Kick-off memo: small six-axis robot arm

A maker of machined parts wants to load its own machine tools by robot. It runs the cells itself, and its fitters do the repairs. We plan 2,000 arms a year.

What the arm must do:
- Carry 8 kg, with the load's centre up to 100 mm in front of the tool flange and 50 mm off its axis.
- Reach 0.9 m from the base axis to the wrist centre.
- Serve stations that stand up to 170° to either side of straight ahead.
- Turn the tool at least one full turn each way.
- Move the first three axes at 200°/s or more, and the wrist axes at 350°/s or more.
- Repeat a position within ±0.02 mm.

What it must fit:
- Pedestal: four M12 on a 165 mm square, and two 8 mm pins 116 mm apart on the front bolt line.
- Tools: ISO 9409-1-31.5-4-M5.
- Existing controller: six 200 V servo outputs, a 24 V brake supply, a 24 V line that the emergency stop does not cut, and one serial link for all axis positions, with its own 24 V supply.
- One signal cable and two 4 mm air hoses must reach the wrist. Nothing may hang outside, where machine doors would catch it.
- Width across the arm at most 300 mm. Mass at most 50 kg, for two people and a light hoist.
- Dry indoor shop, IP40.

Safety and repair:
- The arm holds its position when power fails, and a trapped person can be freed after an emergency stop.
- The first three axes end in solid stops that hold the loaded arm at full speed. An inspection afterwards is acceptable.
- Any motor or drive element can be changed with hand tools, without taking a joint apart.

We are a robot builder with our own machine shop. Assembly is manual, with straight drivers. Tools must suit 2,000 sets a year, not mass production.

The designer's answer:

**What 8 kg asks of each axis**

The load weighs 78.5 N. Its centre lies 100 mm past a flange that I place 82 mm from axis 5, and 50 mm to the side, so 189 mm from the wrist centre. I split the reach into a 440 mm lower arm and a 450 mm forearm set 42 mm above axis 3. With axis 2 set 20 mm forward, the wrist centre reaches 20 + 440 + 452 = 912 mm.

| Axis | Static need | Rated torque |
|---|---|---|
| 2 | load 78.5 × 1.08 = 85 Nm, plus the arm | 178 Nm |
| 3 | load 78.5 × 0.64 = 50 Nm, plus about 25 for the forearm | 87 Nm |
| 4 and 5 | 78.5 × 0.189 = 15 Nm | 18 and 17 Nm |
| 6 | 78.5 × 0.05 = 3.9 Nm | 5.4 Nm |

Axis 2 is the tight one. I estimate 21 kg beyond it, with a common centre 0.40 to 0.47 m out. That adds 82 to 97 Nm, so the total is 167 to 182 Nm. The peak of 459 Nm leaves about 275 Nm for acceleration, but a long hold at full stretch sits at the rating.

Axis 1 carries no weight moment. The stretched, loaded arm has about 17 kg m², so the 430 Nm peak gives 25 rad/s² and reaches 200°/s in about 0.14 s.

**Gears without play, motors beside the joints**

A planetary gear with one arcminute of play would move the stretched wrist by 0.00029 × 892 = 0.26 mm. That rules it out against ±0.02 mm. Each axis gets a strain-wave unit with a crossed-roller output bearing.

A motor in line with reducer 2 would be simplest. But the cheek's outer face is 68 mm from the middle plane, and the braked 600 W motor is 130 mm long. It would end at 198 mm, and with 128 mm on the other side the arm would be 326 mm wide. I set motors 1 to 5 parallel to their joints and drive by toothed belt. The width becomes 256 mm over the covers.

The total ratios are 120, 144, 120, 85, 80 and 50. Axis 2 at 240°/s turns its motor at 40 × 144 = 5,760 rpm, so the motors must run to 6,000.

**A path for the cables**

The harness carries motor and encoder leads, the tool's cable and two hoses. In axes 1 and 4 it runs through hollow reducers, inside plastic tubes. The bundle is 22 mm in axis 1, where the tube narrows to 25.5 mm.

For axes 2 and 3 I compare a single cheek with a fork. A single cheek needs hollow units there too, and belts 2 and 3 would then circle the harness. In a fork, the reducer and belt take the near side. The far side has a 40 mm steel trunnion in a 6808 bearing, with a 33 mm bore for the cables. The fork also relieves the reducer's bearing when axis 1 accelerates.

The harness is tied once on each link. That leaves 280, 520, 215 and 375 mm free to twist in axes 1 to 4.

Motor 6 could ride in the tilt body, but its cables would cross axis 5. I put motors 5 and 6 side by side in the wrist fork. A cross shaft on axis 5 and a pair of mitre gears drive reducer 6. In return, the controller must turn motor 6 whenever the wrist tilts. Cable and air end on top of the wrist, before axis 5.

**Stopping past half a turn**

A fixed lug and ledge, each 24° wide, would meet at 180 − 24 = 156°, and a cushion between them would take more. The stations need 170°. So the lug under the shoulder drags a loose polyurethane ring round until it lands on a ledge in the base, at 171°. The buffer is squeezed between two steel dogs. At peak torque it sees 430 / 0.0785 = 5.5 kN, or 15 MPa on a dog's 15 × 25 mm face. Axis 4 works the same way with hardened pins.

Axes 2 and 3 land on polyurethane buffers in the forks, which are changed from outside. Axis 5 has one domed buffer.

**Castings for 2,000 a year**

The links are hollow, with inside pads, webs and ledges. Milling them from solid cannot reach those rooms. Pressure die casting does not take sand cores well, and its tools suit larger numbers. I choose gravity die casting in aluminium A356 with sand cores. Arm walls are nominally 5 mm, the base's 6 mm, with 1.5° draft and 1.5 mm of stock on machined faces. Heavy spots such as cover lugs and the elbow's stop horns need chills or risers. Each reducer's seat and pilot bore are cut in one set-up.

The two far supports are separate castings, so that the next link can slide in from the side. Trunnions, cross shaft and tool flange are turned from C45. The tilt body and pulleys are 6061. Motor plates are laser-cut steel, slotted by ±2 mm to tension the belts. Covers are moulded in PC-ABS, with foam under the side covers.

**Joints that hold by friction**

The trunnions pass part of axis 1's torque across the fork, an estimated 3.1 kN at the shoulder. Eight M4 at 5.2 kN and a friction of 0.15 hold 6.2 kN. The shoulder support's own screws sit to one side of the load and hold an estimated 4.6 kN. Its dowels only locate.

**Bought parts**

Motors with 24 V brakes and absolute encoders, reducers, belts, bearings, seals, mitre gears and connectors are bought. A board in the base reads all encoders. A second board feeds the brakes from either 24 V line, and a guarded button on the base uses the uncut one. Freeing all six brakes at once would let the arm fold onto a trapped person, so a six-way selector under the button passes its current to one brake at a time.

**Building and repairing it**

The stop ring goes into the base, then the shoulder with reducer 1. The lower arm and the elbow housing slide on sideways, each with its reducer, and a support closes each fork. The wrist is built on the bench. The harness is drawn in with all covers off, before motors 5 and 6.

Motors 2, 3, 5 and 6 and their belts come out sideways under the covers, and motor 4 from behind, once the cable hanger there is off. Motor 1 comes out through the floor, so the arm must leave its pedestal. Belts 1 and 4 circle the harness, which must first be drawn back.

**Check against the brief**

- Payload: met statically on axes 3 to 6. Axis 2 is to be tested at full stretch, where it has little or no continuous margin. If weighing puts the sum above 178 Nm, the links must be lightened or reducer 2 enlarged.
- Reach: met, 912 mm.
- Stations: met, ±170°, with stops at ±171°.
- Tool turn: met, ±400°.
- Speed: met by the drives' ratings, with 240°/s the slowest main axis and 400°/s the slowest wrist axis.
- Repeatability: to be tested. The drives' errors must first be summed: at full reach axis 1 may err by 4.5 arcseconds.
- Pedestal and tool flange: met, 165, 116 and 31.5 mm.
- Controller: met for its connections; whether it can give 14 A peaks and turn motor 6 with the tilt must be asked.
- Cables and air inside: met as far as the service plate; beyond it the tool's lines cross axes 5 and 6 outside. Unless the buyer can rule out doors there, they need a way through the wrist.
- Width: met, 256 mm.
- Mass: met by estimate, 42 kg; to be weighed.
- IP40: to be tested. The running gaps at axes 1 and 4 are 1 mm, the size of the test wire, so it may enter the stop rings' wells; both must be drawn narrower.
- Holding: to be tested; motor 2's brake must hold 182 / 144 = 1.3 Nm.
- Release: to be tested. The button frees only the axis set on the selector, and the other five brakes hold. Axes 2 and 3 still sink when freed, and can drop the arm on the trapped person unless someone supports it: at full stretch that takes 182 / 0.89 = 204 N at the wrist. The brake board must free these brakes in short pulses, which isn't in the model yet. Before any arm is delivered, the sinking of these two axes must be tested.
- Solid stops: to be tested. At full speed and load I expect the 10 mm strips of axis 2 to bottom, and the metal behind them to yield locally. Past about 73° on axis 3, a turned wrist cover can touch the lower arm. Such a hit means a new buffer and an inspection. Before the dies are ordered, the stop forces must be worked out (on axis 1 the loaded arm alone brings ½ × 17 × 5.03² = 215 J, and the drive's rotating parts add to it), axis 2's strips thickened until the castings hold, and the wrist cover given room.
- Repair without opening a joint: met for motors and belts, with the extra work named for axes 1 and 4; missed for the reducers and the mitre gears, whose joints must be opened. The reducers' own bearings carry the joints, so a cure means separate bearings and new castings; before the casting dies are ordered, the buyer must say whether opening a joint for these parts is acceptable.
- Yearly volume: met by the choice of tools.
- Straight drivers: the room for them isn't shown, and must be checked in the model.

The model doesn't yet have the separate bearings and new castings that would let the reducers and mitre gears be changed without opening a joint. It also lacks the pulsed brake release, the narrower gaps at axes 1 and 4, the thicker strips of axis 2 and the room for the wrist cover.

design.py (build123d, millimetres) builds the pieces and their assembly, and ends with product, the parts list, where each made piece names the folder of its shop programs. Its other words: bodies: what moves as one, the first standing still; joins: how the copies of a body hold; joints: a tree, each at 0 in the pose drawn; stops: copies that meet at the end of a range; couples: gears, screws, belts and cables; followers: pushed along until they touch; cables: drawn only; order: each copy with the way it comes from, and how far; show: about six seconds of the product at work; stands: false if it is held, hung or bolted down; mounted: what a wall, door or bench holds; pushed: stays until it is moved on; carries: the load of its use; yearly: how many are made in a year; spec: the ratings, loads, sizes and flows of such a product; drives: what moves each axis; tools: tool points with their payload. Part 1 of 4:

FILE: design.py
"""Six-axis industrial arm: 0.9 m reach, 8 kg payload.

Each axis is a braked servo motor, a toothed belt and a strain-wave unit. Each link is drawn in its own frame, x forward
and z up, with axes 2, 3 and 5 along y. Belts 2, 3 and 5 lie on the near side (-y), belt 6 and the harness on the far side.
"""
import math
from collections import defaultdict, namedtuple
from functools import cache

from build123d import *


# ---------------------------------------------------------------- axes
SHOULDER_OFFSET, SHOULDER_HEIGHT = 20, 380
ARM_LENGTH, ELBOW_OFFSET, FOREARM_LENGTH, FLANGE_DISTANCE = 440, 42, 450, 82
POSE = {1: 0, 2: -39, 3: 18, 4: 0, 5: 0, 6: 0}
RANGE = {1: (-170, 170), 2: (-100, 130), 3: (-200, 70), 4: (-270, 270), 5: (-130, 130), 6: (-400, 400)}
OVERTRAVEL = 1  # degrees from a software limit to its stop

# ---------------------------------------------------------------- shop sizes
DRAFT = 1.5  # cast faces fall away from the parting at y = 0
SLOPE = math.tan(math.radians(DRAFT))
STOCK = 1.5  # on cast faces that are machined
WALL = 5  # of the arm's castings
LEAD_IN = 0.5
PLAY = 0.04  # off each spigot
DOWEL_GRIP, RING_GRIP, SUPPORT_GRIP = 0.02, 0.01, 0.02  # of a pressed dowel, and of the outer rings in the wrist and at the supports
RING_PLAY, DOWEL_PLAY = 0.014, 0.02  # journals are g6, so that the inner rings slide on; of a dowel in the piece that is put over it
BALL_SHARE = 0.29  # a bearing's ball, as a share of the step from bore to outside diameter
PITCH = {3: 0.5, 4: 0.7, 5: 0.8, 6: 1, 12: 1.75}
CLEARANCE = {3: 3.4, 4: 4.5, 5: 5.5, 6: 6.6}
CAP_HEAD = {3: (5.5, 2.5), 4: (7, 3), 5: (8.5, 4), 6: (10, 5)}  # ISO 4762, class 12.9: head, key
BUTTON_HEAD = {3: (5.7, 2), 4: (7.6, 2.5), 6: (10.5, 4)}  # ISO 7380: head, key
WASHER = (4.3, 9, 0.8)  # ISO 7089 M4
KEY_RISE, KEYWAY_RISE = {2: 0.8, 3: 1.2, 5: 2}, {2: 1, 3: 1.4, 5: 2.3}  # DIN 6885, by the key's width: above the shaft
NOTCH, NOTCH_LENGTH, NOTCH_DEPTH = 2.5, 5, 1  # zero marks of axes 2 to 6

# ---------------------------------------------------------------- base
BASE_R, BASE_TOP, BASE_WALL = 95, 189, 6
FOOT, FOOT_HEIGHT, FOOT_CORNER = 195, 14, 12
FOOT_PITCH, FOOT_HOLE, FOOT_SPOT, FOOT_SEAT = 165, 13.5, 25, 13  # four M12 with ISO 7089 washers
FOOT_PIN, FOOT_PIN_Y = 8, 58  # H7 locating holes
BOX_BACK, BOX_HALF, BOX_TOP, BOX_FRAME = -175, 64, 148, 10  # connector box
BOX_WINDOW, BOX_MIDDLE = (96, 108), 76
DECK_TOP, DECK_THICK, WELL_R = 157, 11, 88  # carries reducer 1
FLOOR_RECESS, FLOOR_SHEET, FLOOR_LEDGE = 5, 2, 16
FLOOR_PLATE, FLOOR_OPENING = (88, -140, 60), (77, -125, 56)  # radius, rear end, half width
FLOOR_SCREW_R, FLOOR_SCREW_ANGLES, FLOOR_TAIL_SCREW = 82.5, (25, 75, 125), (-133, 40)
PANEL_ANGLE, PANEL_HEIGHT, PANEL_MIDDLE, PANEL_SHEET, PANEL_CORNER = 31, 128, 85, 2, 6
PANEL_SCREW_ANGLE, PANEL_SCREW_PITCH, PANEL_WINDOW = 25, 54, (62, 108)
MARK_ANGLE, MARK_HEIGHT, MARK_MIDDLE, MARK_SHEET, MARK_SCREW_ANGLE = 26, 14, 199, 1, 21  # zero plate of axis 1
MARK_NOTCH, POINTER_RISE, POINTER = (3, 6), 3, (9, 3, 24)  # the pointer's half width, and its top and tip below the seam
GAUGE_HOLES = {"base": (POINTER_RISE, 0, 181), "shoulder": (0, -6.5, 210)}  # plugged holes for the calibration gauge: rise from the wall, angle, height
EARTH_X = 72  # earthing screw in the foot's near edge, set clear of the bolt hole
EARTH_STUD_AT, EARTH_BOSS, EARTH_SPOT = (30, 56, 141), 14, 10  # for the inlet's earth wire
PLATE_SIZE, PLATE_SHEET, PLATE_PITCH = (124, 134), 3, (108, 57)  # connector plate
POWER_AT, POWER_CUTOUT, POWER_FLANGE = (30, 78), (24, 56), (34, 78)
PORTS = {"signal": (-30, 38, 16), "customer": (-30, 68, 16), "air 1": (-30, 94, 10), "air 2": (-30, 114, 10), "release": (-4, 114, 12), "selector": (-4, 76, 12)}  # y, z, fine thread
PORT_DEPTH, LOCK_NUT = 10, 3  # of the sockets and of their nuts behind the plate
BOARD_SIZE, BOARD_THICK, BOARD_X, BOARD_HOLES, STANDOFF = (70, 90), 1.6, 20, (61, 81), (4.2, 8)
BOARD_SOCKETS = {1: (-27, -22), 2: (-27, 0), 3: (-27, 22), 4: (27, -22), 5: (27, 0), 6: (27, 22), "link": (-10, -39), "battery": (12, -39)}
BATTERY, BATTERY_Y, BATTERY_PITCH = (52, 17, 17), -57, 62
BRAKE_BOARD_SIZE, BRAKE_BOARD_Y, BRAKE_BOARD_PITCH = (68, 21), 57, 59
BRAKE_SOCKETS = {"supply": (-19, 5), "button": (-19, -5), "selector": (-4, -5), "brakes": (10, -6)}

# ---------------------------------------------------------------- cheeks and their covers
# A cheek is two circles, one on the joint's axis and one `length` below it; u runs across it and v up along it.
# The cover has a skirt, then a facet up to its flat top. inner, floor and rim are distances from the middle plane
Cheek = namedtuple("Cheek", "x z lean length radii inner floor rim skirt height facet screw spots")
SHOULDER_CHEEK = Cheek(SHOULDER_OFFSET, SHOULDER_HEIGHT, 6, 92, (77, 77), 58, 69.5, 98, 9, 29, 33, 4, ((0, 64), (55, 33), (64, -28), (61, -112), (0, -162)))
ARM_CHEEK = Cheek(0, ARM_LENGTH, 11, 174, (61, 57), 67, 77.5, 98, 9, 28, 30, 4, ((0, 54), (50, 20), (53, -43), (51, -116), (48, -188)))
WRIST_CHEEK = Cheek(FOREARM_LENGTH, 0, 90, 153, (51, 52), 35, 45.5, 54, 7, 20, 23, 3, ((0, 45), (45, -5), (45.5, -79), (46, -153), (0, -199)))
WRIST_CHEEKS = {-1: WRIST_CHEEK._replace(rim=66), 1: WRIST_CHEEK}  # the near one is deeper, for reducer 5
COVER_WALL, COVER_SEAT, COVER_EDGE = 2.5, 3, 3
ARM_COVER_STEP = ((-183, 28), (-189, 21), (-231, 11))  # v, height: the flat top ends square, above a ramp
GASKET, GASKET_GAP = 1.5, 1  # foam, free and squeezed; collars under the cover's screws set the gap
LUG_FILLET = 3
PAD = 1  # a reducer's seat stands this far off its cheek

# ---------------------------------------------------------------- shoulder and lower arm
DRUM_BOTTOM, DRUM_TOP, DRUM_CROWN, DRUM_LIP_R, DRUM_FLOOR = 190, 259, 6, 86.5, 202
SADDLE = ((-90, -116), (-19, -86), (30, -86), (68, -91), (86, -111))  # u, v: top of the tunnel over motor 2
DRUM_WALLS = ((-88, -60), (-86, -125), (-52, -200), (68, -200), (86, -125), (88, -60))  # u, v: inside the drum
ARM_HUB_R, ARM_HUB_HALF, ARM_RING, ARM_RIB = 75, 55, 15, (30, 28)
BEAM_CORNER = 12
BEAM = (  # z, rear, front
    (0, -70, 28, -52, 52), (46, -74, 27, -52, 52), (92, -78, 25, -52, 52), (138, -83, 23, -54, 53),
    (184, -87, 21, -67, 57), (230, -90, 19, -85, 62), (276, -88, 18, -92, 64))
Support = namedtuple("Support", "cheek axis bolts dowels window bracket")  # window: u, v, width, height; bracket: u, v, angle
SHOULDER_SUPPORT_BOLTS = ((-24, -98), (-42, -110), (-44, -132), (-24, -147), (24, -147), (56, -99), (32, -95), (2, -95))
ARM_SUPPORT_BOLTS = ((-14, -140), (-39, -164), (-29, -204), (29, -204), (38, -140), (29, -125))
SHOULDER_SUPPORT = Support(SHOULDER_CHEEK, 2, SHOULDER_SUPPORT_BOLTS, ((-36, -121), (44, -96)), (14, -121, 82, 34), (29, -84, 19))
ARM_SUPPORT = Support(ARM_CHEEK, 3, ARM_SUPPORT_BOLTS, ((-35, -182), (39, -168)), (0, -178, 42, 58), (0, -132, 0))
SUPPORT_WALL, SUPPORT_SPOT, DOWEL = 12, 13, (5, 12)
SUPPORT_BEARING, SUPPORT_SEAL = (40, 52, 7), (40, 52, 6)  # 6808 and its lip seal
HUB_WALL, HUB_OPENING, HUB_RIB = 16, 47, 2  # the rib stands between bearing and seal
RETAINER, RETAINER_PCD, RETAINER_NIP = (48.5, 74, 2), 62, 0.15  # the outer ring stands proud of its seat by the nip, and is clamped
TRUNNION_TIP = 2  # stands out beyond the inner ring
TRUNNION_BORE, TRUNNION_FLANGE, TRUNNION_PCD, TRUNNION_WEB, TRUNNION_HOLE, TRUNNION_FILLET = 33, (66, 4), 56, 9, 42, 0.8
BRACKET_WIDTH, BRACKET_FOOT, BRACKET_SHEET, BRACKET_EYE, BRACKET_RISE, BRACKET_HOLES = 36, 15, 2, 26, 24, (11, 10)
HANGER_REACH, HANGER_SHEET, HANGER_LEDGE, BASE_HANGER_Z = {1: 68, 4: 36}, 3, (34, 10), 113  # hold the harness where it enters axes 1 and 4
ELBOW_HANGER_X, ELBOW_EYE = -34, (-46, 30)  # the eye lies below and beside axis 4
ELBOW_HANGER = ((42, -17, 4), (42, 28, 8), (20, 46.5, 8), (-63, 46.5, 16), (-63, 13.5, 16), (-26, 13.5, 4), (-12, 20, 8), (14, 20, 8), (26, 8, 8), (26, -17, 4))
BUNDLE = {1: 22, 2: 21, 3: 18, 4: 14}  # across the harness in each axis

# ---------------------------------------------------------------- stops
# Axes 2 and 3: the next link lands on a polyurethane damper in the fork, which can be seen and changed from outside.
Damper = namedtuple("Damper", "name width length height pitch foot screw_l washers")
STRIP, ELBOW_BUFFER = Damper("Stop buffer", 25, 100, 10, 84, 2, 8, False), Damper("Elbow buffer", 15, 98, 18, 34, 3, 10, True)
DAMPER_WALL, DAMPER_RIDGE, ELBOW_BUFFER_PAD = 6, 24, 26
STOP_WEB, STOP_WEB_HOLE, STOP_WEB_HOLE_Y = 8, 46, 10  # across the lower arm's beam, behind the faces that land on the dampers
FEED_RIB, FEED_RIB_ROOT = 16, 4  # reach from the beam's front face, and fillet; it feeds that web from the barrel's far wall as it freezes
SEAT_RIB, SEAT_RIB_X, SEAT_RIB_FOOT = 7, -45, 220  # in the shoulder, under the rear damper
# The elbow housing's back sweeps a wider circle than its chin, so two horns reach forward beside the extension's collar to land on its buffer
HORN, HORN_Y, HORN_SOLE, HORN_TIP, HORN_GAP = (26, 25), 35, -9, 132, 1.5
DAMPER_FACES = {  # at each end of the range: the damper, x and z on that link, and the angle that it faces
    2: ((STRIP, -77.5, 85, 185), (STRIP, 25, 97, 2.5)), 3: ((STRIP, 84, 92, 90), (ELBOW_BUFFER, HORN_TIP - ELBOW_BUFFER.width / 2, HORN_SOLE, -90))}
# Axes 1 and 4 turn too far for a fixed block. A loose polyurethane ring carries a buffer with a steel dog on each end: the turning link
# strikes the top half of one dog and drags the ring along until the bottom half of the other lands, and the buffer is squeezed between them.
STOP_R, STOP_PLAY = {1: 78.5, 4: 40.5}, 0.15
STOP_BLOCK, STOP_BUFFER_ANGLE, STOP_DOG_ANGLE, STOP_HOOP, STOP_RIDGE = (15, 25), 60, 16, (9, 6), 2.6  # axis 1: width and height of buffer and dogs
STOP_BLOCK_ANGLE = STOP_BUFFER_ANGLE + 2 * STOP_DOG_ANGLE
STOP_LUG, STOP_LEDGE, STOP_LUG_ANGLE = (15, 15), (19, 13), 24  # cast under the shoulder and in the base: width, height
STOP_PIN, STOP_PIN_RISE, STOP_PIN_BOSS, DRAG_PIN, DRAG_PIN_DEPTH = (6, 20), 4, 12, (6, 32), 15  # axis 4: in the deck, and in the extension
STOP_DOG, STOP_SLEEVE = (7, 14, 9), 1.5  # axis 4: width, length and height of a dog
WRIST_BUFFER, WRIST_BUFFER_DOME, WRIST_BUFFER_STUD, WRIST_BUFFER_BOSS = (40, 16), (16, 4.7), (6, 8), (14, 9)  # axis 5: one buffer in the crotch serves both ends

# ---------------------------------------------------------------- elbow housing
ELBOW_BACK, ELBOW_FRONT, ELBOW_HUB_R, ELBOW_HUB_HALF, ELBOW_RING = -64, 105, 59, 64, 10
ELBOW_ROWS = (  # x, bottom, top
    (ELBOW_BACK - STOCK, -48, 91, 56, 24, 26), (-30, -48, 91, 57, 24, 28), (5, -45, 91, 57, 22, 33),
    (40, -39, 92, 55, 18, 40), (72, -31, 92, 52, 15, 45), (ELBOW_FRONT + STOCK, -25, 92, 50, 14, 47))
ELBOW_DECK, ELBOW_DECK_THICK, ELBOW_WELL_R = 84, 8, 46  # carries reducer 4
ELBOW_DECK_OUTLINE = ((-60, 100), (-60, 20), (-20, -9, 10), (20, -9, 10), (60, 20), (60, 100))  # y, z, radius
ELBOW_COVER = (8, 19, 14)  # skirt, height, facet
ELBOW_COVER_SPOTS = ((44, -35), (43, 77))
ELBOW_PLUG, ELBOW_MARK_R = (-36, 79), 73  # plugged hole for extra equipment; zero plate of axis 3
ELBOW_PLUG_FACE, ELBOW_MARK_FACE, ELBOW_MARK_SIZE, ELBOW_MARK_ANGLE, ELBOW_MARK_PITCH = 57, 60, (12, 30), 21, 20

# ---------------------------------------------------------------- forearm and wrist
COLLAR_R, NECK_R = 50, 40
EXTENSION_BACK, NECK_START, NECK_END, COLLAR_START, EXTENSION_FRONT = 106, 125, 198, 207, 222
EXTENSION_FLOOR, EXTENSION_SPIGOT, EXTENSION_HOLE, EXTENSION_PCD, EXTENSION_SPOT = 11, (32, 3), 24, 44, 11
WRIST_BACK_WALL, WRIST_CROTCH, WRIST_ROOM_HALF = 11, 377, 40
SERVICE_X, SERVICE_SIZE, SERVICE_SEAT, SERVICE_THICK, SERVICE_WINDOW = 322, (62, 38), 54, 7, (42, 22)
SERVICE_SOCKET, SERVICE_AIR, AIR_FITTING_HEIGHT = (-13, 0), ((3, 0), (14, 0)), 11
TILT_HALF, TILT_BACK, TILT_CREST, TILT_NOSE = 33, (-30, 28), (6, 51), (58, 32)  # x, radius
TILT_BLEND = 45
TILT_WALL, TILT_POCKET, TILT_THROAT, TILT_RECESS = 7, 37, 26, 66  # reducer 5 reaches into the recess
CARTRIDGE_SEAT, CARTRIDGE_FLANGE, CARTRIDGE_PCD, CARTRIDGE_END = 25, (54, 4), 47, 54
CAP_FLANGE, TILT_FLOAT = 4, 0.6  # reducer 5 alone locates the tilt body: the far bearing stands clear of its shoulder
O_CORD, O_GROOVE, TILT_O_RING, ROLL_O_RING, ROLL_O_LEVEL = 1.5, (2, 1.15), 38, 47.6, -14  # the groove's width and depth
PLUG_WINDOWS = {-1: (280, 0, 44, 42), 1: (346, -28, 36, 32)}  # x, z, length, height: finger room at the plugs of motors 6 and 5
WRIST_BEARING, SHAFT_BEARING, SHAFT_SEAL = (25, 37, 7), (8, 16, 5), (10, 18, 4)  # 6805, 688 and the lip seal of the cross shaft
INPUT_BEARING, INPUT_NOSE = (10, 19, 5), 24  # the two 6800 of reducers 5 and 6, and the boss round the outer one
MITRE_MODULE, MITRE_TEETH, MITRE_FACE, MITRE_BACK, MITRE_HUB, MITRE_SCREW = 1, 20, 4.5, 21, 16, 16.5
MITRE_KEY, KEY_LENGTH, MITRE_SHIM = 2, 8, (8, 10, 0.5)  # a shim behind each gear, chosen from 0.3 to 0.7, sets the mesh
GROMMETS = {"Base grommet": (BUNDLE[1], BRACKET_EYE, HANGER_SHEET), "Grommet": (BUNDLE[1], BRACKET_EYE, BRACKET_SHEET), "Arm grommet": (BUNDLE[2], BRACKET_EYE, BRACKET_SHEET),
            "Elbow grommet": (BUNDLE[3], BRACKET_EYE, HANGER_SHEET)}  # bundle, hole, wall
# ISO 9409-1-31.5-4-M5
FLANGE_D, FLANGE_THICK, FLANGE_PCD, FLANGE_RECESS, FLANGE_PIN = 40, 12, 31.5, (20, 6), 5
FLANGE_SCREW_ANGLES, FLANGE_GRIP, FLANGE_SPOT, FLANGE_DOWEL = (75, 105, 165, 195, 255, 285), 6, 6, 8  # a dowel, pressed into the foot of the pin hole, keys it to reducer 6
FLANGE_DOWEL_ROOM = 0.5  # under that dowel's tip, in the hole of the reducer that it slides into

# ---------------------------------------------------------------- drives
Ring = namedtuple("Ring", "pcd count size length")  # a circle of screws
# Hat type: the hub stands on the parent link and the flange carries the child.
Hat = namedtuple("Hat", "hub_d hub_l hub_ring pilot flange_d flange_t flange_ring spigot spigot_l gear_d o_ring")
SIZE_32 = Hat(112, 18, Ring(92, 12, 6, 20), 70, 138, 12, Ring(125, 12, 6, 25), 100, 5, 80, 106)
SIZE_25 = Hat(86, 15, Ring(76, 8, 5, 16), 64, 107, 10, Ring(98, 12, 4, 20), 80, 4, 62, 85)
SIZE_20 = Hat(70, 14, Ring(59, 8, 4, 16), 48, 90, 8, Ring(82, 12, 4, 16), 64, 4, 50, 68)
# Cup type: the flange stands on the parent link and the centre carries the child. The sizes count from the flange's seat.
# The input shaft runs in one ball bearing in the nose of the case and in another in the output flange, with the wave generator between them.
Cup = namedtuple("Cup", "flange_d flange_z flange_ring grip pilot pilot_z out_d out_z out_ring spigot spigot_l gear_d case_d case_z nose_z")
TILT_UNIT = Cup(79, -9, Ring(71, 8, 4, 16), 9, 63, 18, 48, 20, Ring(27, 6, 5, 12), 14, 3, 43, 60, -20, -24)  # size 17 is 37 long, and 44 with its input cover
ROLL_UNIT = Cup(63, 10, Ring(56, 6, 3, 12), 6, 50, -18, 40, 12, Ring(30, 6, 3, 12), 12, 2.5, 35, 46, -20, -35)  # its pilot is the 50 mm circular spline of size 14
Motor = namedtuple("Motor", "watts frame flange pilot pcd screw shaft stator brake encoder plate seat ears slots notch end_sockets")
MOTOR_80 = Motor(600, 80, 7, 70, 90, 5, 14, 62, 26, 22, 5, 6, 47, (-22, 22), 0, False)
MOTOR_60L = Motor(600, 60, 7, 50, 70, 5, 14, 80, 28, 22, 5, 6, 39, (0, 24), 12, True)
MOTOR_60 = MOTOR_60L._replace(watts=400, stator=62)
MOTOR_40 = Motor(100, 40, 5, 30, 46, 3, 8, 48, 22, 18, 3, 4, 26, (0,), -11, False)
SLOT_TRAVEL, MOTOR_PAD = 2, 11  # each way, of which tensioning a belt takes under 1; width of the pad under a plate's ear
# An eccentric key stands in a hole of the pad and in a notch of the plate; the torque on it sets the belt's tension.
TENSION_NOTCH, TENSION_HOLE = 6, (3.3, 4)
SOCKET, SOCKET_DEPTH, PLUG_BARB = (6, 8), 4, 0.3
PLUGS = {"Angled plug": (10, 12, 9), "Straight plug": (13, 12, 22)}  # for sockets on a motor's side and on its end
Belt = namedtuple("Belt", "pitch width back cord depth root_r flare tip_r pulley_l flange_t flange_rise")  # the grooves are H5M and H3M of ISO 13050
HTD_5M, HTD_3M = Belt(5, 12, 1.7, 0.57, 2.16, 1.56, 6, 0.48, 17, 2, 2.5), Belt(3, 6, 1.2, 0.38, 1.28, 0.91, 9, 0.26, 10, 1.5, 2)
Pulley = namedtuple("Pulley", "belt teeth bore key screw screw_l")  # the set screw bears on the key
PULLEY_30, PULLEY_36, PULLEY_26 = Pulley(HTD_5M, 30, 14, 5, 4, 10), Pulley(HTD_5M, 36, 14, 5, 4, 10), Pulley(HTD_3M, 26, 8, 3, 3, 5)
HollowPulley = namedtuple("HollowPulley", "belt teeth bore hole web ring")  # the bore centres it on a hollow shaft, and its web is screwed to the shaft's end face
PULLEY_36H, PULLEY_44H = HollowPulley(HTD_5M, 36, 44, 32, 3, Ring(38, 6, 3, 8)), HollowPulley(HTD_3M, 44, 34, 23, 3, Ring(29, 4, 3, 8))
Drive = namedtuple("Drive", "motor driver driven centres reducer ratio hollow sockets")  # sockets: which way the motor's case is turned
DRIVES = {
    1: Drive(MOTOR_80, PULLEY_30, PULLEY_36H, 75, SIZE_32, 100, PULLEY_36H.hole, 0),
    2: Drive(MOTOR_60L, PULLEY_30, PULLEY_36, 122.5, SIZE_32, 120, 0, 0),
    3: Drive(MOTOR_60, PULLEY_30, PULLEY_36, 170, SIZE_25, 100, 0, 0),
    4: Drive(MOTOR_40, PULLEY_26, PULLEY_44H, 46, SIZE_20, 50, PULLEY_44H.hole, 0),
    5: Drive(MOTOR_40, PULLEY_26, PULLEY_26, 105, TILT_UNIT, 80, 0, 270),
    6: Drive(MOTOR_40, PULLEY_26, PULLEY_26, 153, ROLL_UNIT, 50, 0, 180)}
MOTOR_1_FACE, ARM_MOTOR_FACE, MOTOR_4_FACE, MOTOR_4_SWING, WRIST_MOTOR_FACE = 116, 86, 58, 6, {5: 65, 6: 51}
Tube = namedtuple("Tube", "bore outside length flange_d flange_t ring")  # guides the harness through a hollow reducer
TUBES = {1: Tube(27, 31, 74, 50, 3, Ring(42, 3, 3, 8)), 4: Tube(19.5, 22.5, 52, 40, 3, Ring(32, 3, 3, 8))}
LINER = Tube(29, 32.8, 34, 44, 2.5, Ring(TRUNNION_PCD, 2, 3, 6))  # the same in the trunnions of axes 2 and 3


# ================================================================ frames and screw patterns
X, Y, Z = Vector(1, 0, 0), Vector(0, 1, 0), Vector(0, 0, 1)


def cheek_frame(cheek):
    return Pos(cheek.x, 0, cheek.z) * Rot(0, cheek.lean, 0)


def cheek_plane(cheek, y):
    """The (u, v) plane of a cheek at y; it looks to the near side."""
    return Plane(cheek_frame(cheek) * side_plane(y).location)


def outward(plane, side):
    """A plane that looks to the near side, turned about v for the far side."""
    return plane if side < 0 else Plane(plane.origin, -plane.x_dir, -plane.z_dir)


def side_plane(y):
    return Plane.XZ.offset(-y)


def cross_plane(x, z=0):
    return Plane((x, 0, z), Y, X)


def flipped(plane):
    return Plane(plane.origin, plane.x_dir, -plane.z_dir)


def polar(radius, angle):
    return radius * math.cos(math.radians(angle)), radius * math.sin(math.radians(angle))


def circle_spots(ring):
    return [polar(ring.pcd / 2, (k + 0.5) * 360 / ring.count) for k in range(ring.count)]


def both_sides(spots):
    return [(side * u, v) for u, v in spots for side in ((1, -1) if u else (1,))]


def corners(width, height, at=(0, 0)):
    return [(at[0] + i * width / 2, at[1] + j * height / 2) for i in (-1, 1) for j in (-1, 1)]


def planes_at(plane, spots):
    return [Plane(plane.from_local_coords(spot), plane.x_dir, plane.z_dir) for spot in spots]


def radial_plane(radius, angle, z):
    """On the base's round wall, `angle` from the near side toward the front."""
    out = Vector(*polar(1, angle - 90))
    return Plane(out * radius + Z * z, Z, out)


# Screws: the mouths of the tapped holes (looking out), the thickness under the head, and the wall that is tapped right through.
Screws = namedtuple("Screws", "mouths size length grip head through", defaults=("Screw", 0))


def ring_screws(plane, ring, grip, through=0):
    return Screws(planes_at(plane, circle_spots(ring)), ring.size, ring.length, grip, through=through)


def thread_depth(screws):
    return round(max(screws.through, screws.length - screws.grip) + 2.2 * PITCH[screws.size], 1)


def drill_depth(screws):
    return thread_depth(screws) + 2 * PITCH[screws.size]


def hat_length(unit):
    return unit.hub_l + unit.flange_t


def cheek_motor(cheek, axis, y):
    plane = cheek_plane(cheek, y)
    return Plane(plane.from_local_coords((0, -DRIVES[axis].centres)), plane.y_dir, Y * math.copysign(1, y))


def reducer_on_cheek(cheek, y):
    return flipped(cheek_plane(cheek, y))


# Each reducer's seat on its parent link, looking toward the output, and the same plane in the child link's frame.
WRIST_SEAT = WRIST_CHEEK.floor - STOCK
SEAT = {1: Plane.XY.offset(DECK_TOP), 2: reducer_on_cheek(SHOULDER_CHEEK, PAD - SHOULDER_CHEEK.inner), 3: reducer_on_cheek(ARM_CHEEK, PAD - ARM_CHEEK.inner),
        4: cross_plane(ELBOW_DECK, ELBOW_OFFSET), 5: reducer_on_cheek(WRIST_CHEEK, -WRIST_SEAT), 6: cross_plane(TILT_NOSE[0])}
CHILD_SEAT = {1: SEAT[1], 2: flipped(side_plane(PAD - SHOULDER_CHEEK.inner)), 3: flipped(side_plane(PAD - ARM_CHEEK.inner)),
              4: cross_plane(ELBOW_DECK), 5: flipped(side_plane(-WRIST_SEAT)), 6: SEAT[6]}
WEB = {1: DECK_THICK, 2: SHOULDER_CHEEK.floor - STOCK - SHOULDER_CHEEK.inner + PAD, 3: ARM_CHEEK.floor - STOCK - ARM_CHEEK.inner + PAD, 4: ELBOW_DECK_THICK}
# The face of each child link that lies on a hat unit's flange.
OUTPUT_FACE = {n: flipped(CHILD_SEAT[n].offset(hat_length(DRIVES[n].reducer))) for n in WEB}
# Each motor's flange: z along its shaft, x toward the driven pulley.
TOWARD_AXIS_4 = Vector(0, *polar(1, 90 + MOTOR_4_SWING))
MOTOR_FACE = {1: Plane((-DRIVES[1].centres, 0, MOTOR_1_FACE), X, Z), 2: cheek_motor(SHOULDER_CHEEK, 2, -ARM_MOTOR_FACE), 3: cheek_motor(ARM_CHEEK, 3, -ARM_MOTOR_FACE),
              4: Plane(Vector(MOTOR_4_FACE, 0, ELBOW_OFFSET) - TOWARD_AXIS_4 * DRIVES[4].centres, TOWARD_AXIS_4, X),
              5: cheek_motor(WRIST_CHEEK, 5, -WRIST_MOTOR_FACE[5]), 6: cheek_motor(WRIST_CHEEK, 6, WRIST_MOTOR_FACE[6])}
# Motors 1 and 4 hang behind their pads; the others pass between them.
PAD_FACE = {n: flipped(face.offset(DRIVES[n].motor.plate)) if n in TUBES else face for n, face in MOTOR_FACE.items()}
FLOOR_FACE = flipped(Plane.XY.offset(FLOOR_RECESS))
BOX_FACE = Plane((BOX_BACK, 0, 0), -Y, -X)
ELBOW_BACK_FACE = Plane((ELBOW_BACK, 0, 0), -Y, -X)
SERVICE_FACE = Plane((SERVICE_X, 0, SERVICE_SEAT), X, Z)
CARTRIDGE_FACE = flipped(side_plane(CARTRIDGE_SEAT))
TILT_SEAT = WRIST_SEAT - TILT_UNIT.out_z
TILT_FACE = side_plane(-TILT_SEAT)
ELBOW_MARK_SEAT = Plane(side_plane(-ELBOW_MARK_FACE).location * Rot(0, 0, ELBOW_MARK_ANGLE) * Pos(ELBOW_MARK_R, 0))
CAP_FACE = reducer_on_cheek(WRIST_CHEEK, WRIST_SEAT)


def slot_spots(motor):
    return [(along, side * motor.ears) for side in (-1, 1) for along in motor.slots]


def motor_screws(motor):
    return ring_screws(flipped(Plane.XY), Ring(motor.pcd, 4, motor.screw, motor.flange + motor.plate), motor.flange, motor.plate)


def cover_screws(cheek, side):
    face = outward(cheek_plane(cheek, side * cheek.rim), side)
    return Screws(planes_at(face, both_sides(cheek.spots)), cheek.screw, 2 * cheek.screw + 4, COVER_SEAT + GASKET_GAP)


def far_planes(cheek, y, spots):
    return [flipped(plane) for plane in planes_at(cheek_plane(cheek, y), spots)]


def support_screws(support):
    cheek = support.cheek
    return Screws(far_planes(cheek, cheek.inner, support.bolts), 6, 20, cheek.floor - STOCK - cheek.inner, through=SUPPORT_WALL)


def bracket_plane(support):
    u, v, angle = support.bracket
    return outward(Plane(cheek_plane(support.cheek, support.cheek.floor).location * Pos(u, v) * Rot(0, 0, angle)), 1)


def bracket_screws(plane):
    return Screws(planes_at(plane, both_sides([BRACKET_HOLES])), 3, 6, BRACKET_SHEET)


def hanger_screws(axis, plane):
    return Screws(planes_at(plane, [(HANGER_REACH[axis], side * BRACKET_HOLES[0]) for side in (-1, 1)]), 3, 8, HANGER_SHEET)


def trunnion_seat(support):
    return flipped(cheek_plane(support.cheek, support.cheek.inner + TRUNNION_WEB))


def trunnion_screws(plane):
    return ring_screws(plane, Ring(TRUNNION_PCD, 8, 4, 12), TRUNNION_FLANGE[1], TRUNNION_WEB)


def bearing_seat(half):
    """Mouth, diameter and depth of the seat in a barrel's far wall. It opens inward, and is bored in line with the reducer's spigot bore."""
    depth = SUPPORT_BEARING[2] - RETAINER_NIP
    return side_plane(half - SUPPORT_SEAL[2] - HUB_RIB - depth), SUPPORT_BEARING[1] - SUPPORT_GRIP, depth


def retainer_screws(plane):
    return ring_screws(plane, Ring(RETAINER_PCD, 4, 4, 8), RETAINER_NIP + RETAINER[2])._replace(head="Button screw")


def damper_seats(support):
    """The rear and the front seat in a fork; their x points away from the joint."""
    seats = []
    for limit, side, (damper, x, z, angle) in zip(RANGE[support.axis], (-1, 1), DAMPER_FACES[support.axis]):
        stopped = Pos(support.cheek.x, 0, support.cheek.z) * Rot(0, limit + side * OVERTRAVEL, 0)
        seats.append(Plane(stopped * Pos(x, 0, z) * Rot(0, -angle, 0) * Plane((damper.height, 0, 0), Z * side, -X).location))
    return seats


def dampers(support):
    return [(face[0], seat) for face, seat in zip(DAMPER_FACES[support.axis], damper_seats(support))]


def damper_screws(damper, seat=Plane.XY):
    return Screws(planes_at(seat, [(0, side * damper.pitch / 2) for side in (-1, 1)]), 4, damper.screw_l, damper.foot + damper.washers * WASHER[2], "Button screw")


def fork_screws(support):
    return [damper_screws(damper, seat) for damper, seat in dampers(support)]


def pin_angle(axis, diameter):
    return math.degrees(math.asin(diameter / 2 / STOP_R[axis]))


def dog_planes(axis, ring):
    """Under the middle of each dog of a stop ring; x points outward."""
    return [Plane(ring.location * Rot(0, 0, RING_MIDDLE[axis] + side * DOG_ANGLE[axis]) * Pos(STOP_R[axis], 0)) for side in (-1, 1)]


def tension_holes(axis):
    motor = DRIVES[axis].motor
    return planes_at(PAD_FACE[axis], [(motor.notch, side * motor.ears) for side in (-1, 1)])


def flange_screws(plane):
    ring = ROLL_UNIT.out_ring
    return Screws(planes_at(plane, [polar(ring.pcd / 2, angle) for angle in FLANGE_SCREW_ANGLES]), ring.size, ring.length, FLANGE_GRIP)


def edge_notch(plane, spot):
    """A zero mark as its plane, its run along the plane's x, and its depth: half round, in the edge of a face."""
    return planes_at(plane, [spot])[0], 0, NOTCH_LENGTH


def cheek_notch(cheek, angle):
    return far_planes(cheek, -cheek.inner, [polar(cheek.radii[0] + (cheek.rim - cheek.inner) * SLOPE, angle + cheek.lean)])[0], 0, NOTCH_LENGTH


HUB_SCREWS = {n: ring_screws(flipped(SEAT[n]), DRIVES[n].reducer.hub_ring, WEB[n]) for n in WEB}
OUTPUT_SCREWS = {n: ring_screws(OUTPUT_FACE[n], DRIVES[n].reducer.flange_ring, DRIVES[n].reducer.flange_t, through)
                 for n, through in ((1, DRUM_FLOOR - OUTPUT_FACE[1].origin.Z), (2, ARM_RING), (3, ELBOW_RING), (4, 0))}
PAD_SCREWS = {n: Screws(planes_at(PAD_FACE[n], slot_spots(d.motor)), 4, 12, d.motor.plate + WASHER[2]) for n, d in DRIVES.items()}
FLOOR_SPOTS = [(x, side * y) for side in (-1, 1) for x, y in (*(polar(FLOOR_SCREW_R, angle) for angle in FLOOR_SCREW_ANGLES), FLOOR_TAIL_SCREW)]
FLOOR_SCREWS = Screws(planes_at(FLOOR_FACE, FLOOR_SPOTS), 4, 8, FLOOR_SHEET, "Button screw", FLOOR_LEDGE - FLOOR_RECESS)
PLATE_SPOTS = both_sides([(PLATE_PITCH[0] / 2, BOX_MIDDLE + k * PLATE_PITCH[1]) for k in (-1, 0, 1)])
PLATE_SCREWS = Screws(planes_at(BOX_FACE, PLATE_SPOTS), 4, 12, PLATE_SHEET, through=BOX_FRAME)
POWER_SPOTS = corners(POWER_FLANGE[0] - 10, POWER_FLANGE[1] - 9)
POWER_SCREWS = Screws(planes_at(Plane((-POWER_AT[0], POWER_AT[1], PLATE_SHEET)), POWER_SPOTS), 3, 6, 3, through=PLATE_SHEET)
PANEL_SCREWS = Screws([radial_plane(BASE_R - PANEL_SHEET, side * PANEL_SCREW_ANGLE, PANEL_MIDDLE + k * PANEL_SCREW_PITCH) for side in (-1, 1) for k in (-1, 0, 1)], 4, 8, PANEL_SHEET, "Button screw")
MARK_SCREWS = Screws([radial_plane(BASE_R, side * MARK_SCREW_ANGLE, MARK_MIDDLE) for side in (-1, 1)], 4, 8, MARK_SHEET, "Button screw")
GAUGE_PLUGS = {link: Screws([radial_plane(BASE_R + rise, angle, z)], 4, 8, 0, "Button screw") for link, (rise, angle, z) in GAUGE_HOLES.items()}
ELBOW_MARK_SPOTS = [(0, side * ELBOW_MARK_PITCH / 2) for side in (-1, 1)]
ELBOW_MARK_SCREWS = Screws(planes_at(ELBOW_MARK_SEAT, ELBOW_MARK_SPOTS), 3, 6, MARK_SHEET, "Button screw")
EARTH_SCREW = Screws(planes_at(side_plane(-FOOT / 2), [(EARTH_X, FOOT_HEIGHT / 2)]), 4, 8, WASHER[2], "Button screw")
EARTH_STUD = Screws([flipped(Plane(EARTH_STUD_AT))], 4, 8, WASHER[2], "Button screw")
HANGER = {1: flipped(Plane.XY.offset(BASE_HANGER_Z)), 4: Plane((ELBOW_HANGER_X, 0, ELBOW_OFFSET), Z, -X)}
ELBOW_COVER_SCREWS = Screws(planes_at(ELBOW_BACK_FACE, both_sides(ELBOW_COVER_SPOTS)), 4, 12, COVER_SEAT)
ELBOW_PLUG_SCREW = Screws(planes_at(side_plane(-ELBOW_PLUG_FACE), [ELBOW_PLUG]), 6, 8, 0, "Button screw")
WRIST_SCREWS = ring_screws(flipped(cross_plane(EXTENSION_FRONT)), Ring(EXTENSION_PCD, 6, 5, 20), EXTENSION_FLOOR, WRIST_BACK_WALL)
SERVICE_SPOTS = corners(SERVICE_SIZE[0] - 10, SERVICE_SIZE[1] - 10)
SERVICE_SCREWS = Screws(planes_at(SERVICE_FACE, SERVICE_SPOTS), 3, 10, SERVICE_THICK - 3, through=SERVICE_THICK + 1)
WRIST_WEB = WRIST_SEAT - WRIST_CHEEK.inner
TILT_UNIT_SCREWS = ring_screws(flipped(SEAT[5]), TILT_UNIT.flange_ring, TILT_UNIT.grip, WRIST_WEB)
CAP_RING = TILT_UNIT.flange_ring._replace(count=4, length=12)
CAP_SCREWS = ring_screws(CAP_FACE, CAP_RING, CAP_FLANGE, WRIST_WEB)
TILT_SCREWS = ring_screws(CHILD_SEAT[5].offset(TILT_UNIT.out_z), TILT_UNIT.out_ring, TILT_WALL)
CARTRIDGE_RING = Ring(CARTRIDGE_PCD, 4, 3, 10)
CARTRIDGE_SCREWS = ring_screws(CARTRIDGE_FACE, CARTRIDGE_RING, CARTRIDGE_FLANGE[1])
ROLL_UNIT_SCREWS = ring_screws(SEAT[6], ROLL_UNIT.flange_ring, ROLL_UNIT.grip)
FLANGE_SCREWS = flange_screws(Plane.XY)
FLANGE_DOWEL_SEAT = flipped(Plane((FLANGE_PCD / 2, 0, 0)))
TOOL_THREADS = ring_screws(Plane.XY.offset(FLANGE_THICK), Ring(FLANGE_PCD, 4, 5, 8), 0, FLANGE_THICK)
STANDOFF_SPOTS = corners(*BOARD_HOLES, (BOARD_X, 0)) + both_sides([(BATTERY_PITCH / 2, BATTERY_Y), (BRAKE_BOARD_PITCH / 2, BRAKE_BOARD_Y)])
LINER_SCREWS = ring_screws(Plane.XY.offset(TRUNNION_FLANGE[1]), LINER.ring, LINER.flange_t, TRUNNION_FLANGE[1])
GREASE_PORT = Screws([flipped(cross_plane(TILT_BACK[0]))], 6, 8, 0, through=-TILT_BACK[0] - TILT_POCKET / 2)
WRIST_DOWEL = planes_at(cross_plane(EXTENSION_FRONT), [(EXTENSION_PCD / 2, 0)])[0]
STOP_5 = Screws([cross_plane(WRIST_CROTCH)], *WRIST_BUFFER_STUD, 0, through=WRIST_BUFFER_BOSS[1])
STOP_PIN_SEAT = cross_plane(ELBOW_DECK, ELBOW_OFFSET + STOP_R[4])
DRAG_PIN_SEAT = flipped(cross_plane(EXTENSION_BACK, STOP_R[4]))
RING_SWING = {1: RANGE[1][1] + OVERTRAVEL + (STOP_LUG_ANGLE + STOP_BLOCK_ANGLE) / 2 - 180, 4: (RANGE[4][1] + OVERTRAVEL) / 2}  # of the stop rings, each way
RING_MIDDLE = {1: 180, 4: -90}  # where the buffer lies on each ring
DOG_ANGLE = {1: (STOP_BUFFER_ANGLE + STOP_DOG_ANGLE) / 2, 4: 180 - RING_SWING[4] - pin_angle(4, STOP_PIN[0] + STOP_DOG[1])}  # from there to the middle of a dog
# Zero marks, on the link before each axis and on the link after it. Shoulder and elbow carry theirs on plates; one line on the tilt body serves axes 5 and 6.
TILT_LINE = (planes_at(side_plane(-TILT_HALF), [(TILT_NOSE[0] - NOTCH_LENGTH, 0)])[0], 2 * NOTCH_LENGTH, TILT_HALF - TILT_NOSE[1] + NOTCH_DEPTH)
ZERO_MARKS = {
    2: (cheek_notch(SHOULDER_CHEEK, 0), edge_notch(side_plane(-ARM_HUB_HALF), (ARM_HUB_R, 0))),
    3: (cheek_notch(ARM_CHEEK, ELBOW_MARK_ANGLE),),
    4: (edge_notch(cross_plane(ELBOW_FRONT, ELBOW_OFFSET), (0, COLLAR_R)), edge_notch(OUTPUT_FACE[4], (0, -COLLAR_R))),
    5: ((Plane((FOREARM_LENGTH + WRIST_CHEEK.radii[0] + NOTCH_DEPTH, -WRIST_CHEEK.inner - NOTCH_LENGTH, 0), Y, X), 2 * NOTCH_LENGTH, 2 * NOTCH_DEPTH), TILT_LINE),
    6: (TILT_LINE, edge_notch(Plane.XY.offset(FLANGE_THICK), (-FLANGE_D / 2, 0)))}


# ================================================================ sketches and features that several pieces share
def outline(points):
    """A polygon; a third number rounds that corner."""
    spots, runs = [Vector(p[0], p[1]) for p in points], []
    for k, spot in enumerate(spots):
        radius = points[k][2] if len(points[k]) > 2 else 0
        if not radius:
            runs.append([spot])
            continue
        back, on = (spots[k - 1] - spot).normalized(), (spots[(k + 1) % len(spots)] - spot).normalized()
        half = math.radians(back.get_angle(on)) / 2
        reach = radius / math.tan(half)
        runs.append([spot + back * reach, spot + (back + on).normalized() * (radius / math.sin(half) - radius), spot + on * reach])
    edges = []
    for run, following in zip(runs, runs[1:] + runs[:1]):
        edges += [Edge.make_three_point_arc(*run)] if len(run) == 3 else []
        edges.append(Edge.make_line(run[-1], following[0]))
    face = Face(Wire(edges))
    return face if face.normal_at().Z > 0 else -face


def turn(points, plane=Plane.XY, mode=Mode.ADD):
    """Revolves an outline of (radius, height) about the plane's normal."""
    revolve(plane * (Plane.XZ * outline(points)), Axis(plane.origin, plane.z_dir), mode=mode)


def sector(section, middle, angle, mode=Mode.ADD):
    """Revolves a section of (radius, height) through an angle about z."""
    revolve(Rot(0, 0, middle - angle / 2) * (Plane.XZ * section), Axis.Z, angle, mode=mode)


def disc(plane, diameter, low, high, mode=Mode.ADD):
    turn([(0, low), (diameter / 2, low), (diameter / 2, high), (0, high)], plane, mode)


def prism(plane, sketch, low, high, mode=Mode.ADD):
    extrude(plane.offset(low) * sketch, high - low, dir=plane.z_dir, mode=mode)


def rounded(width, height, radius, at=(0, 0)):
    return outline([(at[0] + i * width / 2, at[1] + j * height / 2, radius) for i, j in ((-1, -1), (1, -1), (1, 1), (-1, 1))])


def drafted_pad(plane, width, height, radius, at, rise, mode=Mode.ADD, slope=2 * SLOPE):
    """A pad that narrows as it rises from the plane; with a negative slope, a recess that widens."""
    less = rise * slope
    loft([plane * rounded(width, height, radius, at), plane.offset(rise) * rounded(width - 2 * less, height - 2 * less, radius - less, at)], ruled=True, mode=mode)


def bore(plane, diameter, depth):
    """A seat below the plane, with its lead-in."""
    r = diameter / 2
    turn([(0, 0), (r + LEAD_IN, 0), (r, -LEAD_IN), (r, -depth), (0, -depth)], plane, Mode.SUBTRACT)


def spot_face(plane, diameter, height=STOCK):
    disc(plane, diameter, 0, height, Mode.SUBTRACT)


def face_off(plane):
    """Takes away all that stands above the plane."""
    prism(plane, rounded(1200, 1200, 0), 0, 50, Mode.SUBTRACT)


def tap(*patterns):
    for screws in patterns:
        major, core, thread, drilled = screws.size / 2, (screws.size - PITCH[screws.size]) / 2, thread_depth(screws), drill_depth(screws)
        with BuildPart(mode=Mode.PRIVATE) as hole:
            turn([(0, 0.2), (major, 0.2), (major, -thread), (core, -thread), (core, -drilled), (0, -drilled - core * math.tan(math.radians(31)))])
        add([mouth * hole.part for mouth in screws.mouths], mode=Mode.SUBTRACT)


def drill(mouths, diameter, low, high):
    add([Solid.make_cylinder(diameter / 2, high - low, mouth.offset(low)) for mouth in mouths], mode=Mode.SUBTRACT)


def clear(screws):
    drill(screws.mouths, CLEARANCE[screws.size], 0, screws.grip)


def zero_marks(*marks):
    for plane, run, depth in marks:
        with BuildSketch(mode=Mode.PRIVATE) as mark:
            SlotCenterToCenter(run, NOTCH) if run else Circle(NOTCH / 2)
        prism(plane, mark.sketch, -depth, 0, Mode.SUBTRACT)

def stadium(cheek, grow=0):
    """A cheek's outline."""
    upper, lower = (r + grow for r in cheek.radii)
    across, up = polar(1, math.degrees(math.asin((lower - upper) / cheek.length)))
    a, b = (upper * across, upper * up), (lower * across, lower * up - cheek.length)
    with BuildSketch(mode=Mode.PRIVATE) as sketch:
        with BuildLine():
            ThreePointArc(a, (0, upper), (-a[0], a[1]))
            Line((-a[0], a[1]), (-b[0], b[1]))
            ThreePointArc((-b[0], b[1]), (0, -cheek.length - lower), b)
            Line(b, a)
        make_face()
    return sketch.face()


def sharp_corners(face):
    edges = face.outer_wire().order_edges()
    kinks = [b @ 0 for a, b in zip(edges, edges[1:] + edges[:1]) if (a % 1).get_angle(b % 0) > 5]
    return [v for v in face.vertices() if any((Vector(v) - k).length < 0.01 for k in kinks)]


def lug_radius(cheek):
    return cheek.screw + 3


@cache
def tray(cheek):
    """The opening under a cover, with a lug for each of its screws."""
    with BuildSketch(mode=Mode.PRIVATE) as sketch:
        add(stadium(cheek, -WALL))
        for u, v in both_sides(cheek.spots):
            away = math.degrees(math.atan2(v - min(0, max(v, -cheek.length)), u))
            with Locations(Pos(u, v) * Rot(0, 0, away) * Pos(10, 0)):
                SlotCenterToCenter(20, 2 * lug_radius(cheek), mode=Mode.SUBTRACT)
    return Face(sketch.face().outer_wire().offset_2d(-LUG_FILLET).offset_2d(LUG_FILLET))


def cheek_loft(cheek, levels, grow=0):
    """The cheek's outline through these values of y, drafted from the middle plane."""
    loft([cheek_plane(cheek, y) * stadium(cheek, grow + (cheek.rim - abs(y)) * SLOPE) for y in levels], ruled=True)


def cheek_prism(cheek, sketch, y0, y1, mode=Mode.ADD):
    prism(cheek_plane(cheek, 0), sketch, -y1, -y0, mode)


def beside(line, reach, drop=0):
    """The area between a line of (u, v), lowered by `drop`, and v = reach."""
    return outline([(line[0][0], reach), *((u, v - drop, 20 * (0 < k < len(line) - 1)) for k, (u, v) in enumerate(line)), (line[-1][0], reach)])


def drafted_section(near, far, low, high, low_r, high_r):
    """A rounded box in (y, height) whose top and bottom fall away from the parting at y = 0."""
    return outline([(0, low), (far, low + far * SLOPE, low_r), (far, high - far * SLOPE, high_r), (0, high), (near, high + near * SLOPE, high_r), (near, low - near * SLOPE, low_r)])


def hub(radius, half):
    """A joint's barrel about y, with stock on both faces."""
    reach = half + STOCK
    turn([(0, -reach), (radius, -reach), (radius + reach * SLOPE, 0), (radius, reach), (0, reach)], Plane.XZ)


def pad_sketch(motor, grow=0):
    back, front = min(min(motor.slots) - SLOT_TRAVEL, motor.notch), max(motor.slots) + SLOT_TRAVEL
    with BuildSketch(mode=Mode.PRIVATE) as sketch:
        with Locations([((back + front) / 2, side * motor.ears) for side in (-1, 1)]):
            SlotCenterToCenter(front - back, MOTOR_PAD + grow)
    return sketch.sketch


def leave_motor_pads(axis, height):
    """In a core: the room of the two pads that carry a motor plate."""
    prism(PAD_FACE[axis], pad_sketch(DRIVES[axis].motor), -height, STOCK, Mode.SUBTRACT)


def leave_hanger_ledge(axis):
    """In a core: the room of the ledge that carries a cable hanger."""
    width, thick = HANGER_LEDGE
    prism(HANGER[axis], rounded(width, width, 4, (HANGER_REACH[axis] - 5 + width / 2, 0)), -thick, 0, Mode.SUBTRACT)


def cheek_windows(cheek, axis):
    """In a core: the openings for the motor and for the reducer's pilot."""
    frame = DRIVES[axis].motor.frame
    prism(MOTOR_FACE[axis], rounded(frame + 3, frame + 3, 6), cheek.floor - ARM_MOTOR_FACE - WALL - 2, 2 * STOCK)
    disc(SEAT[axis], DRIVES[axis].reducer.pilot - 2 * STOCK, -20, STOCK)


def machine_motor_pads(axis):
    prism(PAD_FACE[axis], pad_sketch(DRIVES[axis].motor, 1), 0, STOCK, Mode.SUBTRACT)
    tap(PAD_SCREWS[axis])
    drill(tension_holes(axis), TENSION_HOLE[0], -TENSION_HOLE[1], 0)


def head_circle(ring):
    return ring.pcd + CAP_HEAD[ring.size][0] + 2


def machine_hub_seat(axis):
    """On the parent link: seat, pilot bore and bolt circle of a hat unit, and the face under the screws' heads."""
    unit = DRIVES[axis].reducer
    spot_face(SEAT[axis], unit.hub_d + 4)
    spot_face(flipped(SEAT[axis].offset(-WEB[axis])), head_circle(unit.hub_ring))
    bore(SEAT[axis], unit.pilot, WEB[axis])
    clear(HUB_SCREWS[axis])


def machine_output_seat(axis, depth):
    """On the child link: seat, pilot bore and tapped circle for a hat unit's flange."""
    unit = DRIVES[axis].reducer
    spot_face(OUTPUT_FACE[axis], unit.flange_d + 1)
    bore(OUTPUT_FACE[axis], unit.spigot, depth)
    tap(OUTPUT_SCREWS[axis])


def hub_core(axis, radius, half, ring):
    """In a core: keeps the two walls of a joint's barrel, and hollows the reducer's well, the room between them and the bearing's hole."""
    unit, seat = DRIVES[axis].reducer, -OUTPUT_FACE[axis].origin.Y
    well, pilot, hole, room = unit.flange_d / 2 + 1.5, unit.spigot / 2 - STOCK, HUB_OPENING / 2, radius - WALL
    disc(Plane.XZ, 2 * radius + 2, seat - ring, half + 10, Mode.SUBTRACT)
    disc(Plane.XZ, 2 * radius + 2, -half - 10, HUB_WALL - half, Mode.SUBTRACT)
    turn([(0, half + 20), (well, half + 20), (well, seat + STOCK), (pilot, seat + STOCK), (pilot, seat - ring), (room, seat - ring),
          (room, HUB_WALL - half), (hole, HUB_WALL - half), (hole, -half - 20), (0, -half - 20)], Plane.XZ)


def machine_hub(support, radius, half, ring):
    """Both faces of a joint's barrel: the reducer's seat, and opposite it the bearing with its retainer and seal."""
    far, mouth = flipped(side_plane(half)), bearing_seat(half)[0]
    spot_face(side_plane(-half), 2 * radius + 2)
    spot_face(far, 2 * radius + 2)
    machine_output_seat(support.axis, ring)
    spot_face(mouth, RETAINER[1] + 1)
    bore(*bearing_seat(half))
    tap(retainer_screws(mouth))
    bore(far, SUPPORT_SEAL[1], SUPPORT_SEAL[2])


def support_window(support, grow=0):
    u, v, width, height = support.window
    return rounded(width + 2 * grow, height + 2 * grow, 12 + grow, (u, v))


def machine_support_seat(support):
    cheek = support.cheek
    cheek_prism(cheek, stadium(cheek, 2), cheek.inner, cheek.inner + STOCK, Mode.SUBTRACT)
    tap(support_screws(support))
    drill(far_planes(cheek, cheek.inner, support.dowels), DOWEL[0] - DOWEL_GRIP, -SUPPORT_WALL - 1, 0)


def trim_fork_gap(support):
    """In the room in which the next link swings: keeps it between the cheeks, and leaves the pad for its reducer."""
    cheek = support.cheek
    face_off(side_plane(-cheek.inner))
    face_off(flipped(side_plane(cheek.inner + 10)))
    disc(reducer_on_cheek(cheek, -cheek.inner), DRIVES[support.axis].reducer.hub_d + 2, 0, PAD + STOCK, Mode.SUBTRACT)


# ================================================================ base
def keyhole(radius, back, half, grow=0):
    """A circle on axis 1 with a tail under the connector box."""
    with BuildSketch(mode=Mode.PRIVATE) as sketch:
        Circle(radius + grow)
        Rectangle(grow - back, 2 * (half + grow), align=(Align.MAX, Align.CENTER))
        fillet(sharp_corners(sketch.face()), 12)
    return sketch.face()


@cache
def base_skin():
    with BuildPart() as skin:
        disc(Plane.XY, 2 * BASE_R, -STOCK, BASE_TOP + STOCK)
        # Connector box
        eaves = BOX_TOP - BOX_HALF * SLOPE
        prism(Plane.YZ, outline([(-BOX_HALF, -STOCK), (BOX_HALF, -STOCK), (BOX_HALF, eaves, 10), (0, BOX_TOP), (-BOX_HALF, eaves, 10)]), BOX_BACK - STOCK, 0)
        fillet([edge for edge in skin.edges(Select.NEW) if edge.center().Z > 0], 6)
        # Recess of the side panel
        with BuildPart(mode=Mode.SUBTRACT):
            width = 2 * polar(BASE_R, PANEL_ANGLE)[1] + 3
            drafted_pad(side_plane(-75), width, PANEL_HEIGHT + 2, PANEL_CORNER, (0, PANEL_MIDDLE), 25, slope=-2 * SLOPE)
            disc(Plane.XY, 2 * (BASE_R - PANEL_SHEET), 0, BASE_TOP, Mode.SUBTRACT)
        # Foot
        with BuildPart():
            half, rise = FOOT / 2, FOOT / 2 * SLOPE
            plan = [(half + rise / 2, 0), (half - rise / 2, half, FOOT_CORNER), (rise / 2 - half, half, FOOT_CORNER)]
            prism(Plane.XY, outline(plan + [(-p[0], -p[1], *p[2:]) for p in plan]), -STOCK, 2 * FOOT_HEIGHT)
            prism(Plane.YZ, outline([(-FOOT, -10), (FOOT, -10), (FOOT, FOOT_HEIGHT - rise), (0, FOOT_HEIGHT + rise), (-FOOT, FOOT_HEIGHT - rise)]), -FOOT, FOOT, Mode.INTERSECT)
        # Pointer under the zero plate
        side, top, tip = POINTER
        pointer = [(-side, BASE_TOP - top, 1.5), (0, BASE_TOP - tip, 3), (side, BASE_TOP - top, 1.5)]
        extrude(side_plane(2 - BASE_R) * outline(pointer), 2 + POINTER_RISE, taper=8)
    return skin.part


@cache
def base_core():
    room_r, ceiling = BASE_R - BASE_WALL, DECK_TOP - DECK_THICK - STOCK
    with BuildPart() as core:
        hole = SIZE_32.pilot / 2 - STOCK
        turn([(0, FLOOR_LEDGE), (room_r, FLOOR_LEDGE, 2), (room_r, ceiling, 2), (hole, ceiling), (hole, DECK_TOP + STOCK), (WELL_R, DECK_TOP + STOCK, 1), (WELL_R, BASE_TOP + 5), (0, BASE_TOP + 5)])
        box_top = BOX_TOP - BASE_WALL - 1
        prism(Plane.YZ, rounded(2 * (BOX_HALF - BASE_WALL), box_top - FLOOR_LEDGE, 2, (0, (box_top + FLOOR_LEDGE) / 2)), BOX_BACK + BOX_FRAME, 0)
        prism(Plane.YZ, rounded(*BOX_WINDOW, 8, (0, BOX_MIDDLE)), BOX_BACK - 5, BOX_BACK + 2 * BOX_FRAME)
        prism(Plane.XY, keyhole(*FLOOR_OPENING), -5, FLOOR_LEDGE + 5)
        # Ribs behind the panel's screws, and the window between them
        for side in (-1, 1):
            prism(radial_plane(room_r, side * PANEL_SCREW_ANGLE, ceiling / 2), rounded(ceiling + 10, 13, 0), -10, 5, Mode.SUBTRACT)
        prism(Plane.XZ, rounded(*PANEL_WINDOW, 8, (0, PANEL_MIDDLE)), 60, BASE_R + 20)
        # Ledges on which the dogs of the stop ring land; the shoulder's lug passes over them
        width, height = STOP_LEDGE
        for side in (-1, 1):
            sector(rounded(2 * width, height, 2, (WELL_R, DECK_TOP + height / 2)), RING_MIDDLE[1] + side * (RING_SWING[1] + (STOP_BLOCK_ANGLE + STOP_LUG_ANGLE) / 2), STOP_LUG_ANGLE, Mode.SUBTRACT)
        leave_motor_pads(1, 28)
        leave_hanger_ledge(1)
        disc(EARTH_STUD.mouths[0], EARTH_BOSS, -DECK_THICK, STOCK, Mode.SUBTRACT)
    return core.part


def make_base():
    with BuildPart() as base:
        add(base_skin())
        add(base_core(), mode=Mode.SUBTRACT)
        for face in (flipped(Plane.XY), Plane.XY.offset(BASE_TOP), BOX_FACE):
            face_off(face)
        prism(Plane.XY, keyhole(*FLOOR_PLATE, 0.5), 0, FLOOR_RECESS, Mode.SUBTRACT)
        bolts = planes_at(Plane.XY, corners(FOOT_PITCH, FOOT_PITCH))
        drill(bolts, FOOT_HOLE, 0, FOOT_SEAT)
        drill(bolts, FOOT_SPOT, FOOT_SEAT, 2 * FOOT_HEIGHT)
        drill(planes_at(Plane.XY, [(FOOT_PITCH / 2, side * FOOT_PIN_Y) for side in (-1, 1)]), FOOT_PIN, 0, 2 * FOOT_HEIGHT)
        machine_hub_seat(1)
        machine_motor_pads(1)
        spot_face(EARTH_STUD.mouths[0], EARTH_SPOT)
        tap(FLOOR_SCREWS, PLATE_SCREWS, PANEL_SCREWS, GAUGE_PLUGS["base"], EARTH_SCREW, EARTH_STUD, hanger_screws(1, HANGER[1]))
    return base.part


def rolled_strip(radius, sheet, angle, height, middle):
    """A strip that lies round axis 1 on the near side."""
    sector(rounded(sheet, height, 0, (radius + sheet / 2, middle)), -90, 2 * angle)


def make_side_panel():
    radius = BASE_R - PANEL_SHEET
    with BuildPart() as panel:
        rolled_strip(radius, PANEL_SHEET, PANEL_ANGLE, PANEL_HEIGHT, PANEL_MIDDLE)
        ends = [e for e in panel.edges().filter_by(GeomType.LINE) if abs(e.length - PANEL_SHEET) < 0.01]
        fillet(ends, PANEL_CORNER)
        drill(PANEL_SCREWS.mouths, CLEARANCE[4], -1, PANEL_SHEET + 1)
    return panel.part


def make_zero_plate():
    with BuildPart() as plate:
        rolled_strip(BASE_R, MARK_SHEET, MARK_ANGLE, MARK_HEIGHT, MARK_MIDDLE)
        drill(MARK_SCREWS.mouths, CLEARANCE[4], -1, MARK_SHEET + 1)
        prism(radial_plane(BASE_R, 0, MARK_MIDDLE - MARK_HEIGHT / 2), rounded(2 * MARK_NOTCH[1], MARK_NOTCH[0], 1), -1, 2, Mode.SUBTRACT)
    return plate.part


def make_bottom_plate():
    with BuildPart() as plate:
        with BuildSketch():
            add(keyhole(*FLOOR_PLATE))
            with Locations(FLOOR_SPOTS):
                Circle(CLEARANCE[4] / 2, mode=Mode.SUBTRACT)
            with Locations(STANDOFF_SPOTS):
                Circle(STANDOFF[0] / 2, mode=Mode.SUBTRACT)
        extrude(amount=FLOOR_SHEET)
    return plate.part


def make_connector_plate():
    with BuildPart() as plate:
        with BuildSketch():
            add(rounded(*PLATE_SIZE, 7, (0, BOX_MIDDLE)))
            add(rounded(*POWER_CUTOUT, 2, (-POWER_AT[0], POWER_AT[1])), mode=Mode.SUBTRACT)
            with Locations(PLATE_SPOTS):
                Circle(CLEARANCE[4] / 2, mode=Mode.SUBTRACT)
            for y, z, thread in PORTS.values():
                with Locations((-y, z)):
                    Circle(thread / 2, mode=Mode.SUBTRACT)
        extrude(amount=PLATE_SHEET)
        tap(POWER_SCREWS)
    return plate.part
